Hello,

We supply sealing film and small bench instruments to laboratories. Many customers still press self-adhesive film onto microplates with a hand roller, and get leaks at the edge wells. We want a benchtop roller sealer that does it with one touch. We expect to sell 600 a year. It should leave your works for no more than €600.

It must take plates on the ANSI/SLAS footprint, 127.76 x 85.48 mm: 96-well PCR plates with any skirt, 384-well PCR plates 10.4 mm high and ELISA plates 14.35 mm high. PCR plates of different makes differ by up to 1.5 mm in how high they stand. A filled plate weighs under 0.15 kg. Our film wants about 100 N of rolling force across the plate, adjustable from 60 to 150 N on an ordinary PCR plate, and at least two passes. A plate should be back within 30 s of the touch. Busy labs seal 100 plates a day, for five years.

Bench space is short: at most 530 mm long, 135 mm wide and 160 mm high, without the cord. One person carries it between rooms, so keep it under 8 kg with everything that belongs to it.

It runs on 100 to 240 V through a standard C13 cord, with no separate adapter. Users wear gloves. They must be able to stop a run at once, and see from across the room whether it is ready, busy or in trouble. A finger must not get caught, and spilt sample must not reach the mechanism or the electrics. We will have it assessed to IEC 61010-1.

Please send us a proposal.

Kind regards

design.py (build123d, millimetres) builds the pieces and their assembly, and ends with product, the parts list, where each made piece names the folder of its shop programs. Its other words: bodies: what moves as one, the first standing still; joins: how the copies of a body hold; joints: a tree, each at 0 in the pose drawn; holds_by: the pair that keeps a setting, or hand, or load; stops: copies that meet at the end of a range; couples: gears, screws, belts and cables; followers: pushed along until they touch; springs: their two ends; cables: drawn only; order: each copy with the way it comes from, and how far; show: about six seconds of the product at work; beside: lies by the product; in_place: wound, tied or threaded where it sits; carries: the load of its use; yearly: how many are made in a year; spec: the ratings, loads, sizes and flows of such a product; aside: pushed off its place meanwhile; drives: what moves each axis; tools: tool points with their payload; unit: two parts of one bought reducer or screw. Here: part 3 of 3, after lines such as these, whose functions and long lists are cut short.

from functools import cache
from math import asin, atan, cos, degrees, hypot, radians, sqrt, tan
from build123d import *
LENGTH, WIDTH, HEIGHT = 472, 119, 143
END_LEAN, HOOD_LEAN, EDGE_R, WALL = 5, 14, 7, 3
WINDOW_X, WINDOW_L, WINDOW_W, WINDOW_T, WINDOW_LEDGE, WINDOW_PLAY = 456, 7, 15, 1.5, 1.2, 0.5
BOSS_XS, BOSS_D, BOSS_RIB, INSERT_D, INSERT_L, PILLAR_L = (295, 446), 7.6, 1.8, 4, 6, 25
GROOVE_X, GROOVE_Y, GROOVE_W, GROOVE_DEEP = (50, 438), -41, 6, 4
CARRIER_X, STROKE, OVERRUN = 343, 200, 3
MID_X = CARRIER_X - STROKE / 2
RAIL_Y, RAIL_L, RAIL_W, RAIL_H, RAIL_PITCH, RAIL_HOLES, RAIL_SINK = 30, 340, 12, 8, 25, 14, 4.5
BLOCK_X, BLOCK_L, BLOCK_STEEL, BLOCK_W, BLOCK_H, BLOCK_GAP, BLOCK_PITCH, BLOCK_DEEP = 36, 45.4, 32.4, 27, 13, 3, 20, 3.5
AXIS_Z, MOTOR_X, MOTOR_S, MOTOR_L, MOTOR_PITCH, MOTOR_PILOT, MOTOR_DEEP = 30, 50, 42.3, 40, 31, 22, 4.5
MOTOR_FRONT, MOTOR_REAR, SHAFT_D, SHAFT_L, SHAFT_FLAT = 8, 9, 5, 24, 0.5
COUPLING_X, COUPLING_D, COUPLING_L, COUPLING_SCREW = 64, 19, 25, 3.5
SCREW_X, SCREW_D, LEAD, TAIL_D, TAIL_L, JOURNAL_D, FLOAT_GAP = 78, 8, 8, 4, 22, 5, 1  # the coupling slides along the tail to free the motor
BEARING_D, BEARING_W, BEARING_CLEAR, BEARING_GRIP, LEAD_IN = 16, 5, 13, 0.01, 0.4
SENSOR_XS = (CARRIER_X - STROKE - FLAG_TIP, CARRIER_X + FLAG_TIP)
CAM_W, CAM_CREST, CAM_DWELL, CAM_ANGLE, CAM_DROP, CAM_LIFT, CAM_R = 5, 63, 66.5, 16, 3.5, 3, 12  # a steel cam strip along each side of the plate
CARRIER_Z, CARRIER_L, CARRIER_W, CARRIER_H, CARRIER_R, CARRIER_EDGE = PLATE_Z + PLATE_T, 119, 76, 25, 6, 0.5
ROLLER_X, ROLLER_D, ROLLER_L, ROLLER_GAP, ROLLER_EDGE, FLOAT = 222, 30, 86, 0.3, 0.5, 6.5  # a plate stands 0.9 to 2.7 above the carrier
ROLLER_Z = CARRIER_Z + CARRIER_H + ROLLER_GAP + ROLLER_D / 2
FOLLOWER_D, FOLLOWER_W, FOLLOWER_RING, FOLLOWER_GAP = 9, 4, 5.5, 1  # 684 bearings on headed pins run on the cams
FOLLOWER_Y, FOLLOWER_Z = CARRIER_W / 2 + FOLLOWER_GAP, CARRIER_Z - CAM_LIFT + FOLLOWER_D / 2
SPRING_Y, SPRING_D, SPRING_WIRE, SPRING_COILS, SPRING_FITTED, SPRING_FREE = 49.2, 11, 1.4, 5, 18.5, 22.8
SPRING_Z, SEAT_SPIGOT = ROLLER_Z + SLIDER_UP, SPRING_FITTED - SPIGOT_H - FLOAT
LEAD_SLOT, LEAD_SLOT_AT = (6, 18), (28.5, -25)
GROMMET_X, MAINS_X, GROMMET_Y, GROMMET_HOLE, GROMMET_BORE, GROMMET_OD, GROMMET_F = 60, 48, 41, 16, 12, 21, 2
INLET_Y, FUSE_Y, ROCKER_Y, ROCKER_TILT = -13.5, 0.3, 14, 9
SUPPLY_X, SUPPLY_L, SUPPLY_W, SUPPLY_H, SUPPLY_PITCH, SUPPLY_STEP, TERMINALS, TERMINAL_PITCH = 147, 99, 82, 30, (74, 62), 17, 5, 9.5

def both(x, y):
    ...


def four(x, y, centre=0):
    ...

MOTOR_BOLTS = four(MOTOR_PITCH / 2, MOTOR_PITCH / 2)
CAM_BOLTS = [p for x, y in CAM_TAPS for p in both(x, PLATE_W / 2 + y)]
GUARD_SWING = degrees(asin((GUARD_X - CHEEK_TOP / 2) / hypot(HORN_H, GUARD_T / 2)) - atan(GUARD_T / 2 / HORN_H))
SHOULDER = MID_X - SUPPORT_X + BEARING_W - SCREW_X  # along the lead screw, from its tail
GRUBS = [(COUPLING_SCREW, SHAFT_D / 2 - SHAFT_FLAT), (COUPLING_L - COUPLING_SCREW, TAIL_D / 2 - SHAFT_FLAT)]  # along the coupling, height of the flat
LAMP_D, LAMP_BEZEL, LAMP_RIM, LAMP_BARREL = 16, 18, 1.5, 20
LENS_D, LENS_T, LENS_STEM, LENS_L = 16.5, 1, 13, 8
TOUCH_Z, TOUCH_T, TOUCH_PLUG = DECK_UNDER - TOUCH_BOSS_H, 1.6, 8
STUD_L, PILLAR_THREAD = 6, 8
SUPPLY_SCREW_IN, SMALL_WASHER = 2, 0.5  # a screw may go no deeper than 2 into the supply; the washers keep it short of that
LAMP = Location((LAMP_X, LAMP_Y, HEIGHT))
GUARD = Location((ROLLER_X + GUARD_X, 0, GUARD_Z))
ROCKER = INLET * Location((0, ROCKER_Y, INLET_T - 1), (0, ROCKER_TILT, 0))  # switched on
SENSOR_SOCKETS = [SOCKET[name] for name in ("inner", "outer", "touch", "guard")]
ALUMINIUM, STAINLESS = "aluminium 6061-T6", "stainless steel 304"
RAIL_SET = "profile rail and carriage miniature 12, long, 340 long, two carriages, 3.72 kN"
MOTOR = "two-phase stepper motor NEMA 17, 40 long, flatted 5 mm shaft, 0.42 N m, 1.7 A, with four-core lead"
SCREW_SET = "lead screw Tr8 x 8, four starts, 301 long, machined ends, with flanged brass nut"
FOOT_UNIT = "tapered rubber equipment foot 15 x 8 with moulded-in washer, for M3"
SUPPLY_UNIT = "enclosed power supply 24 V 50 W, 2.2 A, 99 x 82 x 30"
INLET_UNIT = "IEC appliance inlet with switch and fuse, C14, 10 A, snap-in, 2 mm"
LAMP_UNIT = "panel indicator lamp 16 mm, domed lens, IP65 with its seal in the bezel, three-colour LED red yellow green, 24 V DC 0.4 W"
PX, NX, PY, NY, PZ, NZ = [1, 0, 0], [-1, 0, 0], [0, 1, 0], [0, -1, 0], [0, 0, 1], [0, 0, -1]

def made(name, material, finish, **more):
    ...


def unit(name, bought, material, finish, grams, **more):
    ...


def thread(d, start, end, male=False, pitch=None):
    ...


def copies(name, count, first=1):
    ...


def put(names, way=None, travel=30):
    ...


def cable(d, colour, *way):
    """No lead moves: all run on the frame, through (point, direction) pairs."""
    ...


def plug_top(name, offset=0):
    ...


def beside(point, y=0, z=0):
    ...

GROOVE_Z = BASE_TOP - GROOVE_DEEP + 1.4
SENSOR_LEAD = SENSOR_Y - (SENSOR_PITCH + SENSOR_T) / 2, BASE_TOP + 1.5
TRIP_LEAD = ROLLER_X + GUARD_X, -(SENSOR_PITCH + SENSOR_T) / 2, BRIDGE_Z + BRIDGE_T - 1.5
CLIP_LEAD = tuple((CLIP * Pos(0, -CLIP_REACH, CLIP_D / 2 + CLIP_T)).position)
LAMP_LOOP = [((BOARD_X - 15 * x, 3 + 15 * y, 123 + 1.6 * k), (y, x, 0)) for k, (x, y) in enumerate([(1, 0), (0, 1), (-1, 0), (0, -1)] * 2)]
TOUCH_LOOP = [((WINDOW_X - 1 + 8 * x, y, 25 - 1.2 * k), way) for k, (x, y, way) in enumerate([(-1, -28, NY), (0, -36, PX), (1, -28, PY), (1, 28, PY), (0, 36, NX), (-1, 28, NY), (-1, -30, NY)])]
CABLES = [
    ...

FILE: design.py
    cable(3.6, "black", ((MOTOR_X + MOTOR_REAR / 2 - MOTOR_L, -MOTOR_S / 2 - 3, AXIS_Z), NY), ((31, -40, 34), (1, 0, 0.4)), ((50, -39, 62), (0.3, 0, 1)), ((GROMMET_X + 3, -GROMMET_Y + 1.5, 96), PZ),
          ((GROMMET_X + 3, -GROMMET_Y + 1.5, 112), PZ), ((73, -23, 134.5), (0.6, 1, 0)), (plug_top("motor"), NZ)),
    cable(2.4, "grey", ((SENSOR_XS[0], *SENSOR_LEAD), NY), ((SENSOR_XS[0], -24, 15.5), NY), ((56, -39.5, 30), (-0.3, -0.1, 1)), ((54, -40, 50), PZ), ((GROMMET_X - 3, -GROMMET_Y + 2, 96), PZ),
          ((GROMMET_X - 3, -GROMMET_Y + 2, 114), PZ), ((49, -29, 129), (-1, 1, 0)), (plug_top("inner"), NZ)),
    cable(2.4, "grey", ((SENSOR_XS[1], *SENSOR_LEAD), NY), ((SENSOR_XS[1], 0, 15.5), NY), ((433, -27, 16), NY), ((421, GROOVE_Y + 1.4, 15.5), (-1, 0, -0.2)), ((406, GROOVE_Y + 1.4, GROOVE_Z), NX),
          ((MID_X, GROOVE_Y + 1.4, GROOVE_Z), NX), ((70, GROOVE_Y + 1.4, GROOVE_Z), NX), ((57, -42.5, 25), PZ), ((56, -43, 50), PZ), ((GROMMET_X - 2, -GROMMET_Y - 2.5, 96), PZ),
          ((GROMMET_X - 2, -GROMMET_Y - 2.5, 116), PZ), ((54.5, -32.5, 127.5), (-0.3, 1, 0)), (plug_top("outer"), NZ)),
    cable(2.4, "grey", ((WINDOW_X, 0, TOUCH_Z - TOUCH_T - TOUCH_PLUG), NZ), ((453, -9, 26.5), (-0.4, -1, -0.1)), *TOUCH_LOOP,
          ((435, GROOVE_Y - 1.4, 16), (-1, 0, -0.25)), ((418, GROOVE_Y - 1.4, GROOVE_Z), NX),
          ((MID_X, GROOVE_Y - 1.4, GROOVE_Z), NX), ((74, GROOVE_Y - 1.4, GROOVE_Z), NX), ((61, GROOVE_Y - 1.4, 25), PZ), ((58, -46.5, 50), PZ), ((GROMMET_X + 1.5, -GROMMET_Y - 3.5, 96), PZ),
          ((GROMMET_X + 1.5, -GROMMET_Y - 3.5, 116), PZ), ((62, -33, 127.5), PY), (plug_top("touch"), NZ)),
    cable(2.4, "grey", (TRIP_LEAD, NY), (beside(TRIP_LEAD, y=-5), NY), ((ROLLER_X + LEAD_SLOT_AT[0], -31, 135.5), NY), ((242, CLIP_LEAD[1], 135.5), NX), ((228, *CLIP_LEAD[1:]), NX), (CLIP_LEAD, NX),
          ((197, *CLIP_LEAD[1:]), NX), ((170, -37, 131.5), NX), ((104, -37, 131.5), NX), ((83, -29, 130), (-1, 0.6, -0.2)), (plug_top("guard"), NZ)),
    cable(3, "black", (tuple((LAMP * Pos(0, 0, -LAMP_BARREL)).position), NZ), ((28, -28, 113.5), PY), ((29.5, -17, 116.5), (0.35, 1, 0.35)), *LAMP_LOOP, ((32, -3, 132), (-0.6, 1, -0.2)), (plug_top("lamp"), NZ)),
]

STANDARD = {
    "Foot screw": "ISO7045 M3x8", "Rail screw": "ISO4762 M3x10", "Keeper screw": "ISO7380 M3x6", "Sensor screw": "ISO4762 M3x8", "Motor screw": "ISO4762 M3x8",
    "Coupling screw": "ISO4026 M3x5", "Screw locknut": "ISO7040 M5", "Screw bearing outer": "BEARING 625", "Screw bearing inner": "BEARING 625",
    "Retainer screw": "ISO7380 M3x8", "Drive screw": "ISO4762 M4x14", "Cover screw": "ISO7380 M3x6", "Nut screw": "ISO4762 M3x10", "Riser screw": "ISO4762 M3x8",
    "Bracket screw": "ISO4762 M3x20", "Flag screw": "ISO7380 M3x6", "Dowel": "ISO2338 4x10", "Plate screw": "ISO7380 M3x8", "Carrier screw": "ISO7045 M4x10",
    "Roller bearing outer": "BEARING 688", "Roller bearing inner": "BEARING 688", "Cheek screw": "ISO4762 M4x14", "Bridge screw": "ISO4762 M4x12",
    "Follower bearing outer": "BEARING 684", "Follower bearing inner": "BEARING 684", "Guard screw": "ISO7380 M4x8", "Cam screw": "ISO7380 M3x5",
    "Guard pivot": "ISO2338 3x10", "Guard vane": "ISO2338 2.5x12", "Trip sensor screw": "ISO4762 M3x6", "Clip washer": "ISO7089 M4", "Clip screw": "ISO7380 M4x8",
    "Partition nut": "CLINCH M3", "Partition screw": "ISO7380 M3x6", "Shell washer": "ISO7089 M3",
    "Preload screw": "ISO4026 M5x16", "Preload nut": "ISO4035 M5", "Post screw": "ISO4762 M4x14", "Shelf screw": "ISO4762 M4x10",
    "Earth stud": "STUD M4x15", "Earth nut": "ISO4032 M4", "Bond washer": "ISO7089 M4", "Bond screw": "ISO7045 M4x8", "Standoff": "STANDOFF M3x8",
    "Supply washer": "ISO7089 M3", "Supply screw": "ISO7045 M3x4", "Board screw": "ISO7045 M3x6", "Shell insert": "INSERT M3x6",
    "Shell screw": "ISO7045 M3x14", "Rear screw": "ISO10642 M3x10", "Touch screw": "TAPPING 2.2x6.5"}
SOCKET_COPIES = ["Supply socket-1", "Motor socket-1", "Lamp socket-1", *copies("Sensor socket", len(SENSOR_SOCKETS))]
PLUG_COPIES = [name.replace("socket", "plug") for name in SOCKET_COPIES]


def bearing(name, k):
    return [f"{name} bearing outer-{k}", f"{name} bearing inner-{k}"]


def rolling(x, seconds):
    rolled = min(max(MEET - x, 0), MEET - LEAVE)
    return {"move": {"carrier": x, "spin": round(degrees(rolled / (ROLLER_D / 2)))}, "seconds": seconds, "steady": True}


MEET, LEAVE, PARTWAY = ROLLER_X - CARRIER_X + CAM_CREST, ROLLER_X - CARRIER_X - CAM_CREST, 140 - STROKE

product = {
    "name": "Microplate roller sealer",
    "yearly": 600,
    "pieces": {
        **made("Shell", "ABS V0", "#e4e0dc plastic"), **made("Window", "acrylic", "#0b0b0d plastic"),
        **made("Base", ALUMINIUM, "black anodised aluminium"), **made("Cable keeper", STAINLESS, "stainless steel"),
        **made("Motor bracket", ALUMINIUM, "anodised aluminium"), **made("Screw support", ALUMINIUM, "anodised aluminium"),
        **made("Bearing retainer", "steel DC01", "zinc steel"), **made("Nut bracket", ALUMINIUM, "anodised aluminium"),
        **made("Drip cover", STAINLESS, "black paint"), **made("Riser", ALUMINIUM, "anodised aluminium"), **made("Flag", STAINLESS, "stainless steel"),
        **made("Carriage plate", ALUMINIUM, "anodised aluminium"), **made("Carrier", ALUMINIUM, "anodised aluminium"), **made("Well insert", ALUMINIUM, "anodised aluminium"),
        **made("Flat carrier", ALUMINIUM, "anodised aluminium"), **made("Spacer plate", "aluminium 5052-H32", "anodised aluminium"),
        **made("Roller core", "free-cutting steel 11SMnPb30", "blackened steel"), **made("Roller facing", "silicone", "dark grey rubber"),
        **made("Sliding block", "brass C360", "brass"), **made("Follower pin", "stainless steel 303", "stainless steel"),
        **made("Cheek", "mild steel S235", "nickel"), **made("Bridge", "mild steel S235", "nickel"),
        **made("Spring", "spring steel", "spring steel"), **made("Spring seat", "brass C360", "brass"), **made("Cam strip", "steel C45", "nickel"),
        **made("Nip guard", "aluminium 5052-H32", "black anodised aluminium"), **made("Guard bracket", "steel DC01", "zinc steel"),
        **made("Post", "free-cutting steel 11SMnPb30", "zinc steel"), **made("Shelf", "steel DC01", "zinc steel"), **made("Partition", "steel DC01", "zinc steel"),
        **made("Control board", "FR4", "green"),
        **{name: {"bought": size} for name, size in STANDARD.items()},
        **unit("Foot", FOOT_UNIT, "rubber", "black rubber", 1.2), **unit("Foot washer", FOOT_UNIT, "zinc steel", "zinc steel", 0.4),
        **unit("Rail", RAIL_SET, "bearing steel", "ground steel", 221),
        **unit("Rail block", RAIL_SET, "bearing steel", "ground steel", 54,
               threads=[thread(3, (x, y, BLOCK_H), (x, y, BLOCK_H - BLOCK_DEEP)) for x, y in four(BLOCK_PITCH / 2, BLOCK_PITCH / 2)]),
        **unit("Slot sensor", "slotted optical sensor, 5 mm slot, 5-24 V DC 15 mA, NPN, dark-on, with three-core lead", "pc", "black plastic", 10),
        **unit("Motor case", MOTOR, "die-cast aluminium", "aluminium", 53, threads=[thread(3, (x, y, 0), (x, y, -MOTOR_DEEP)) for x, y in MOTOR_BOLTS]),
        **unit("Motor stator", MOTOR, "laminated steel", "black paint", 223), **unit("Motor shaft", MOTOR, "stainless steel 303", "ground steel", 4),
        **unit("Coupling", "flexible beam coupling 19 x 25, bores 5 and 4, set screws, 0.8 N m", "aluminium", "aluminium", 16,
               threads=[thread(3, (-COUPLING_D / 2, 0, z), (-flat - SHAFT_FLAT, 0, z)) for z, flat in GRUBS]),
        **unit("Lead screw", SCREW_SET, STAINLESS, "rolled steel", 92, threads=[thread(5, (0, 0, TAIL_L), (0, 0, SHOULDER - BEARING_W + 1), male=True)]),
        **unit("Screw nut", SCREW_SET, "brass", "brass", 14),
        **unit("Buffer", "push-in rubber buffer 7 x 8 for a 5 mm hole", "rubber", "black rubber", 0.5),
        **unit("Grommet", "rubber grommet for a 16 mm hole, 16 x 12, 2 mm panel", "rubber", "black rubber", 1.4),
        **unit("Inlet", INLET_UNIT, "pa6", "black plastic", 27), **unit("Mains switch", INLET_UNIT, "pc", "red plastic", 1.5),
        **unit("Cable clip", "nylon P-clip 3 mm, 10 wide, M4, black", "pa6", "black plastic", 0.5, flexible=True),
        **unit("Earth lug", "insulated ring terminal for an M4 earth stud, 0.75 mm2", "copper, tinned", "tin", 0.6),
        **unit("Cable tie", "cable tie 2.5 x 100, nylon, 80 N", "pa66", "white plastic", 0.3, flexible=True),
        **unit("Earth washer", "spring lock washer M4, DIN 127 B, 4.1 x 7.6 x 0.9", "spring steel", "zinc steel", 0.2),
        **unit("Supply", SUPPLY_UNIT, "aluminium", "aluminium", 230, threads=[thread(3, (x, y, 0), (x, y, SUPPLY_SCREW_IN)) for x, y in four(SUPPLY_PITCH[0] / 2, SUPPLY_PITCH[1] / 2)]),
        **unit("Terminal cover", SUPPLY_UNIT, "pc", "clear", 1.5),
        **unit("Shell pillar", f"steel hexagon standoff M3, {PILLAR_L} high with a {STUD_L} mm stud", "steel", "blackened steel", 5,
               threads=[thread(3, (0, 0, 0), (0, 0, -STUD_L), male=True), thread(3, (0, 0, PILLAR_L), (0, 0, PILLAR_L - PILLAR_THREAD))]),
        **{name: entry for role, ways in (("Supply", 2), ("Motor", 4), ("Lamp", 4), ("Sensor", 3)) for part, kind in (("socket", "board header"), ("plug", "crimp plug"))
           for name, entry in unit(f"{role} {part}", f"JST XH {kind}, {ways} ways, keyed, 3 A", "pa6", "white plastic", 0.1 * ways).items()},
        **unit("Touch module", "infrared reflective proximity switch module, 5-24 V DC 15 mA, NPN, normally closed", "FR4", "black plastic", 4),
        **unit("Lamp bezel", LAMP_UNIT, "brass, nickel-plated", "chrome", 18, threads=[thread(LAMP_D, (0, 0, 0), (0, 0, -LAMP_BARREL), male=True, pitch=1)]),
        **unit("Lamp lens", LAMP_UNIT, "pc", "#19f55a plastic", 2.8),
        **unit("Lamp nut", "panel nut M16 x 1, 19 across flats, sold with the lamp", "brass, nickel-plated", "nickel", 2.4, threads=[thread(LAMP_D, (0, 0, -WALL), (0, 0, -WALL - 2.5), pitch=1)]),
    },
    "bodies": {
        "frame": [],
        "carriage": ["Carrier-1", "Well insert-1", "Carriage plate-1", "Nut bracket-1", "Screw nut-1", "Flag-1", *copies("Riser", 2), *copies("Rail block", 4), *copies("Riser screw", 16),
                     *copies("Nut screw", 4), *copies("Bracket screw", 2), *copies("Flag screw", 2), *copies("Dowel", 2), *copies("Plate screw", 4), *copies("Carrier screw", 5),
                     *copies("Cam strip", 2), *copies("Cam screw", len(CAM_BOLTS))],
        "rotor": ["Motor shaft-1", "Coupling-1", *copies("Coupling screw", 2), "Lead screw-1", "Screw locknut-1", *copies("Screw bearing inner", 2)],
        "sliders": [*copies("Sliding block", 2), *copies("Roller bearing outer", 2), *copies("Follower pin", 2), *copies("Follower bearing inner", 2)],
        "near follower": ["Follower bearing outer-1"], "far follower": ["Follower bearing outer-2"],
        "roller": ["Roller core-1", "Roller facing-1", *copies("Roller bearing inner", 2)],
        "guard": ["Nip guard-1", "Guard vane-1", *copies("Guard pivot", 2)], "rocker": ["Mains switch-1"],
    },
    "joins": [
        ["Roller facing-1", "Roller core-1", "overmould"], ["Window-1", "Shell-1", "glue"],
        ["Lamp lens-1", "Lamp bezel-1", "press"],  # the lamp comes from its maker with the lens fixed in
        ["Well insert-1", "Carrier-1", "rests"], ["Spacer plate-1", "Flat carrier-1", "rests"],
        *[[f"{part}-{k}", f"{seat}-{k}", "press"] for k in (1, 2) for part, seat in (("Buffer", "Screw support"), ("Roller bearing outer", "Sliding block"), ("Follower pin", "Sliding block"))],
        *[[name, "Carriage plate-1", "press"] for name in copies("Dowel", 2)],
        *[[name, "Nip guard-1", "press"] for name in ["Guard vane-1", *copies("Guard pivot", 2)]], ["Inlet-1", "Shelf-1", "snap"],
        # Self-clinching: the sheet flows into their undercuts
        *[[name, "Shelf-1", "press"] for name in [*copies("Earth stud", 2), *copies("Partition nut", 2), *copies("Standoff", 4)]],
        *[[name, "Shell-1", "press"] for name in copies("Shell insert", 4)],  # knurled and set with heat
        *[[name, "Control board-1", "solder"] for name in SOCKET_COPIES],
        *[[plug, socket, "press"] for plug, socket in zip(PLUG_COPIES, SOCKET_COPIES)],  # held by their contacts and two detent bumps
    ],
    "joints": [
        {"name": "carrier", "type": "slide", "on": "frame", "moves": "carriage", "at": [CARRIER_X, 0, AXIS_Z], "axis": PX, "range": [-STROKE - OVERRUN, OVERRUN]},
        {"name": "screw", "type": "hinge", "on": "frame", "moves": "rotor", "at": [MID_X, 0, AXIS_Z], "axis": PX},
        {"name": "float", "type": "slide", "on": "frame", "moves": "sliders", "at": [ROLLER_X, 0, ROLLER_Z], "axis": PZ, "range": [0, FLOAT]},
        {"name": "spin", "type": "hinge", "on": "sliders", "moves": "roller", "at": [ROLLER_X, 0, ROLLER_Z], "axis": PY},
        *[{"name": f"{side} follower", "type": "hinge", "on": "sliders", "moves": f"{side} follower", "at": [x, y, FOLLOWER_Z], "axis": PY}
          for side, (x, y) in zip(("near", "far"), both(ROLLER_X, FOLLOWER_Y + FOLLOWER_W / 2))],
        {"name": "guard", "type": "hinge", "on": "frame", "moves": "guard", "at": list(GUARD.position), "axis": PY, "range": [-GUARD_SWING, GUARD_SWING], "holds_by": "hand"},
        {"name": "mains switch", "type": "hinge", "on": "frame", "moves": "rocker", "at": list(ROCKER.position), "axis": PY, "range": [-2 * ROCKER_TILT, 0],
         "holds_by": ["Mains switch-1", "Inlet-1"]},
    ],
    "followers": [{"joint": "float", "between": ["Follower bearing outer-1", "Cam strip-1"], "toward": -1}],
    "stops": [
        {"joint": "carrier", "at": -STROKE - OVERRUN, "between": ["Nut bracket-1", "Buffer-1"]}, {"joint": "carrier", "at": OVERRUN, "between": ["Nut bracket-1", "Buffer-2"]},
        {"joint": "float", "at": 0, "between": ["Sliding block-1", "Cheek-1"]}, {"joint": "float", "at": FLOAT, "between": ["Sliding block-1", "Spring seat-1"]},
        *[{"joint": "guard", "at": s * GUARD_SWING, "between": ["Nip guard-1", "Cheek-1"]} for s in (-1, 1)],
    ],
    "couples": [{"follows": "screw", "drive": "carrier", "ratio": -360 / LEAD, "between": ["Lead screw-1", "Screw nut-1"], "unit": True}],
    "springs": [{"copy": f"Spring-{k}", "from": ["sliders", [x, y, SPRING_Z]], "to": ["frame", [x, y, SPRING_Z + SPRING_FITTED]]}
                for k, (x, y) in enumerate(both(ROLLER_X, SPRING_Y), 1)],
    # 0.15 N m running and 0.26 N m at pull-out, on a screw of 60% efficiency. The cams take 44 N, and 63 N at 150 N of rolling force, whatever the plate.
    "drives": [{"joint": "carrier", "by": ["Motor case-1", "Motor shaft-1"], "rated": 70, "peak": 120, "speed": 30}],
    "tools": [{"on": "Well insert-1", "at": [CARRIER_X, 0, CARRIER_Z + CARRIER_H], "payload_kg": 0.15}],
    "cables": CABLES,
    "order": [
        put("Base-1"), put(copies("Foot", 4) + copies("Foot washer", 4), NZ), put(copies("Foot screw", 4), NZ),
        *[{"group": f"support {k}", "steps": [put(f"Screw support-{k}"), put(f"Buffer-{k}", way)]} for k, way in ((1, PX), (2, NX))],
        put("@support 1", PZ), put("@support 2", PZ), put(copies("Cheek", 2) + copies("Post", 4), PZ),
        put(copies("Drive screw", 4, 3) + copies("Cheek screw", 6) + copies("Post screw", 4), NZ),
        put(copies("Rail", 2), PZ), put(copies("Rail screw", 2 * RAIL_HOLES), PZ),  # each rail is pushed against its shoulder
        put(copies("Rail block", 2), PX, 200), put(copies("Rail block", 2, 3), PX, 130), put(copies("Slot sensor", 2), PZ), put(copies("Sensor screw", 4), PZ),
        put(copies("Cable keeper", 3), NY), put(copies("Keeper screw", 3), PZ),  # over the two leads from the nose
        put(copies("Riser", 2), PZ), put(copies("Riser screw", 16), PZ), put("Flag-1", PZ), put(copies("Flag screw", 2), PY),
        {"group": "nut", "steps": [put("Nut bracket-1"), put("Screw nut-1", PX), put(copies("Nut screw", 4), PX)]},
        put("@nut", PZ), put(copies("Bracket screw", 2), NY, 40),  # tightened last, once the screw has centred the nut
        put("Lead screw-1", PX, 310),  # through the nose's support, and turned through the nut
        *[step for k, out in ((1, NX), (2, PX)) for step in (put(bearing("Screw", k), out, 40), put(f"Bearing retainer-{k}", out, 40), put(copies("Retainer screw", 2, 2 * k - 1), out, 15))],
        put("Screw locknut-1", NX, 40), put("Coupling-1", NX),
        {"group": "motor", "steps": [put("Motor bracket-1"), put(["Motor case-1", "Motor stator-1", "Motor shaft-1"], NX), put(copies("Motor screw", 4), PX)]},
        {**put("@motor", PZ, 50), "aside": {"Coupling-1": [10.5, 0, 0]}}, put(copies("Drive screw", 2), NZ),
        put(copies("Coupling screw", 2), PZ),  # set on their flats with thread locker
        put("Drip cover-1", PZ, 100), put(copies("Cover screw", 4), PZ),
        {"group": "carriage plate", "steps": [put("Carriage plate-1"), put(copies("Dowel", 2), PZ), put(copies("Cam strip", 2), NZ), put(copies("Cam screw", len(CAM_BOLTS)), PZ)]},
        put("@carriage plate", PZ), put(copies("Plate screw", 4), PZ),
        *[{"group": f"block {k}", "steps": [put(f"Sliding block-{k}"), put(bearing("Roller", k), way), put(bearing("Follower", k), way), put(f"Follower pin-{k}", way)]}
          for k, way in ((1, PY), (2, NY))],
        # The facing is moulded on its core and comes with it
        {"group": "roller", "steps": [put("Roller core-1"), put("Roller facing-1", PY, 100), put("@block 1", NY), put("@block 2", PY)]},
        put("@roller", PZ, 90), put(copies("Spring", 2), PZ), put(copies("Spring seat", 2), PZ), put("Bridge-1", PZ), put(copies("Bridge screw", 4), PZ),
        put(copies("Preload screw", 2), PZ), put(copies("Preload nut", 2), PZ),
        {"group": "flap", "steps": [put("Nip guard-1"), put("Guard vane-1", PZ)]},
        {"group": "guard", "steps": [put("Guard bracket-1"), put("Slot sensor-3", NZ), put(copies("Trip sensor screw", 2), NZ), put("@flap", NZ), put("Guard pivot-1", NY), put("Guard pivot-2", PY)]},
        put("@guard", PZ, 60), put(copies("Guard screw", 2), PZ), put("Cable clip-1", PZ), put("Clip washer-1", PZ), put("Clip screw-1", PZ),
        put("Bond washer-1", PZ), put("Earth lug-4", PZ), put("Earth washer-3", PZ), put("Bond screw-1", PZ),
        {"group": "board", "steps": [put("Control board-1"), put(SOCKET_COPIES, PZ)]},
        {"group": "shelf", "steps": [put("Shelf-1"), put(copies("Earth stud", 2), NX), put(copies("Partition nut", 2), PZ),
                                     put(copies("Standoff", 4), NZ), put(copies("Grommet", 2), PZ), put(["Inlet-1", "Mains switch-1"], NX, 40),
                                     put(copies("Earth nut", 2), PX, 15), put(copies("Earth lug", 2), PX, 15), put("Earth lug-3", PX, 15),
                                     put(copies("Earth washer", 2), PX, 15), put(copies("Earth nut", 2, 3), PX, 15),
                                     put(["Supply-1", "Terminal cover-1"], PZ), put(copies("Supply washer", 4), NZ), put(copies("Supply screw", 4), NZ), put("@board", PZ),
                                     put(copies("Board screw", 4), PZ), {**put(copies("Cable tie", 2)), "in_place": "tied"}, put("Partition-1", NZ), put(copies("Partition screw", 2), NZ)]},
        put("@shelf", PZ, 90), put(copies("Shelf screw", 4), PZ), put(PLUG_COPIES, PZ),
        {"group": "shell", "steps": [put("Shell-1"), put(copies("Shell insert", 4), NZ, 60), put(copies("Shell pillar", 4), NZ, 60), put("Window-1", PZ), put("Touch module-1", NZ, 60), put(copies("Touch screw", 2), NZ, 60),
                                     put(["Lamp bezel-1", "Lamp lens-1"], PZ), put("Lamp nut-1", NZ)]},
        put("@shell", PZ, 150), put(copies("Rear screw", 2), NX), put(copies("Shell washer", 4), NZ), put(copies("Shell screw", 4), NZ),
        put("Carrier-1", PZ, 6), put(copies("Carrier screw", 5), PZ, 12), put("Well insert-1", PZ), put("Flat carrier-1", PZ), put("Spacer plate-1", PZ),
    ],
    "show": [
        {"light": True, "seconds": 0.4},
        rolling(MEET, 0.4), rolling(LEAVE, 1), rolling(-STROKE, 0.25), rolling(LEAVE, 0.25), rolling(PARTWAY, 0.85),
        rolling(LEAVE, 0.85), rolling(-STROKE, 0.25), rolling(LEAVE, 0.25), rolling(MEET, 1), rolling(0, 0.45),
    ],
    "beside": ["Flat carrier-1", "Spacer plate-1"],
    "carries": [{"on": ["Well insert-1"], "newtons": 150}],
    "spec": {
        "size": [LENGTH, WIDTH, HEIGHT + LAMP_RIM + LENS_D / 2], "grams": 6700, "volts": 230, "watts": 35,
        "mates": [["Motor bracket-1", "NEMA 17"]],
        "loads": [{"on": "Roller facing-1", "newtons": 150, "way": PZ, "at": [ROLLER_X, 0, ROLLER_Z - ROLLER_D / 2]}],
    },
}
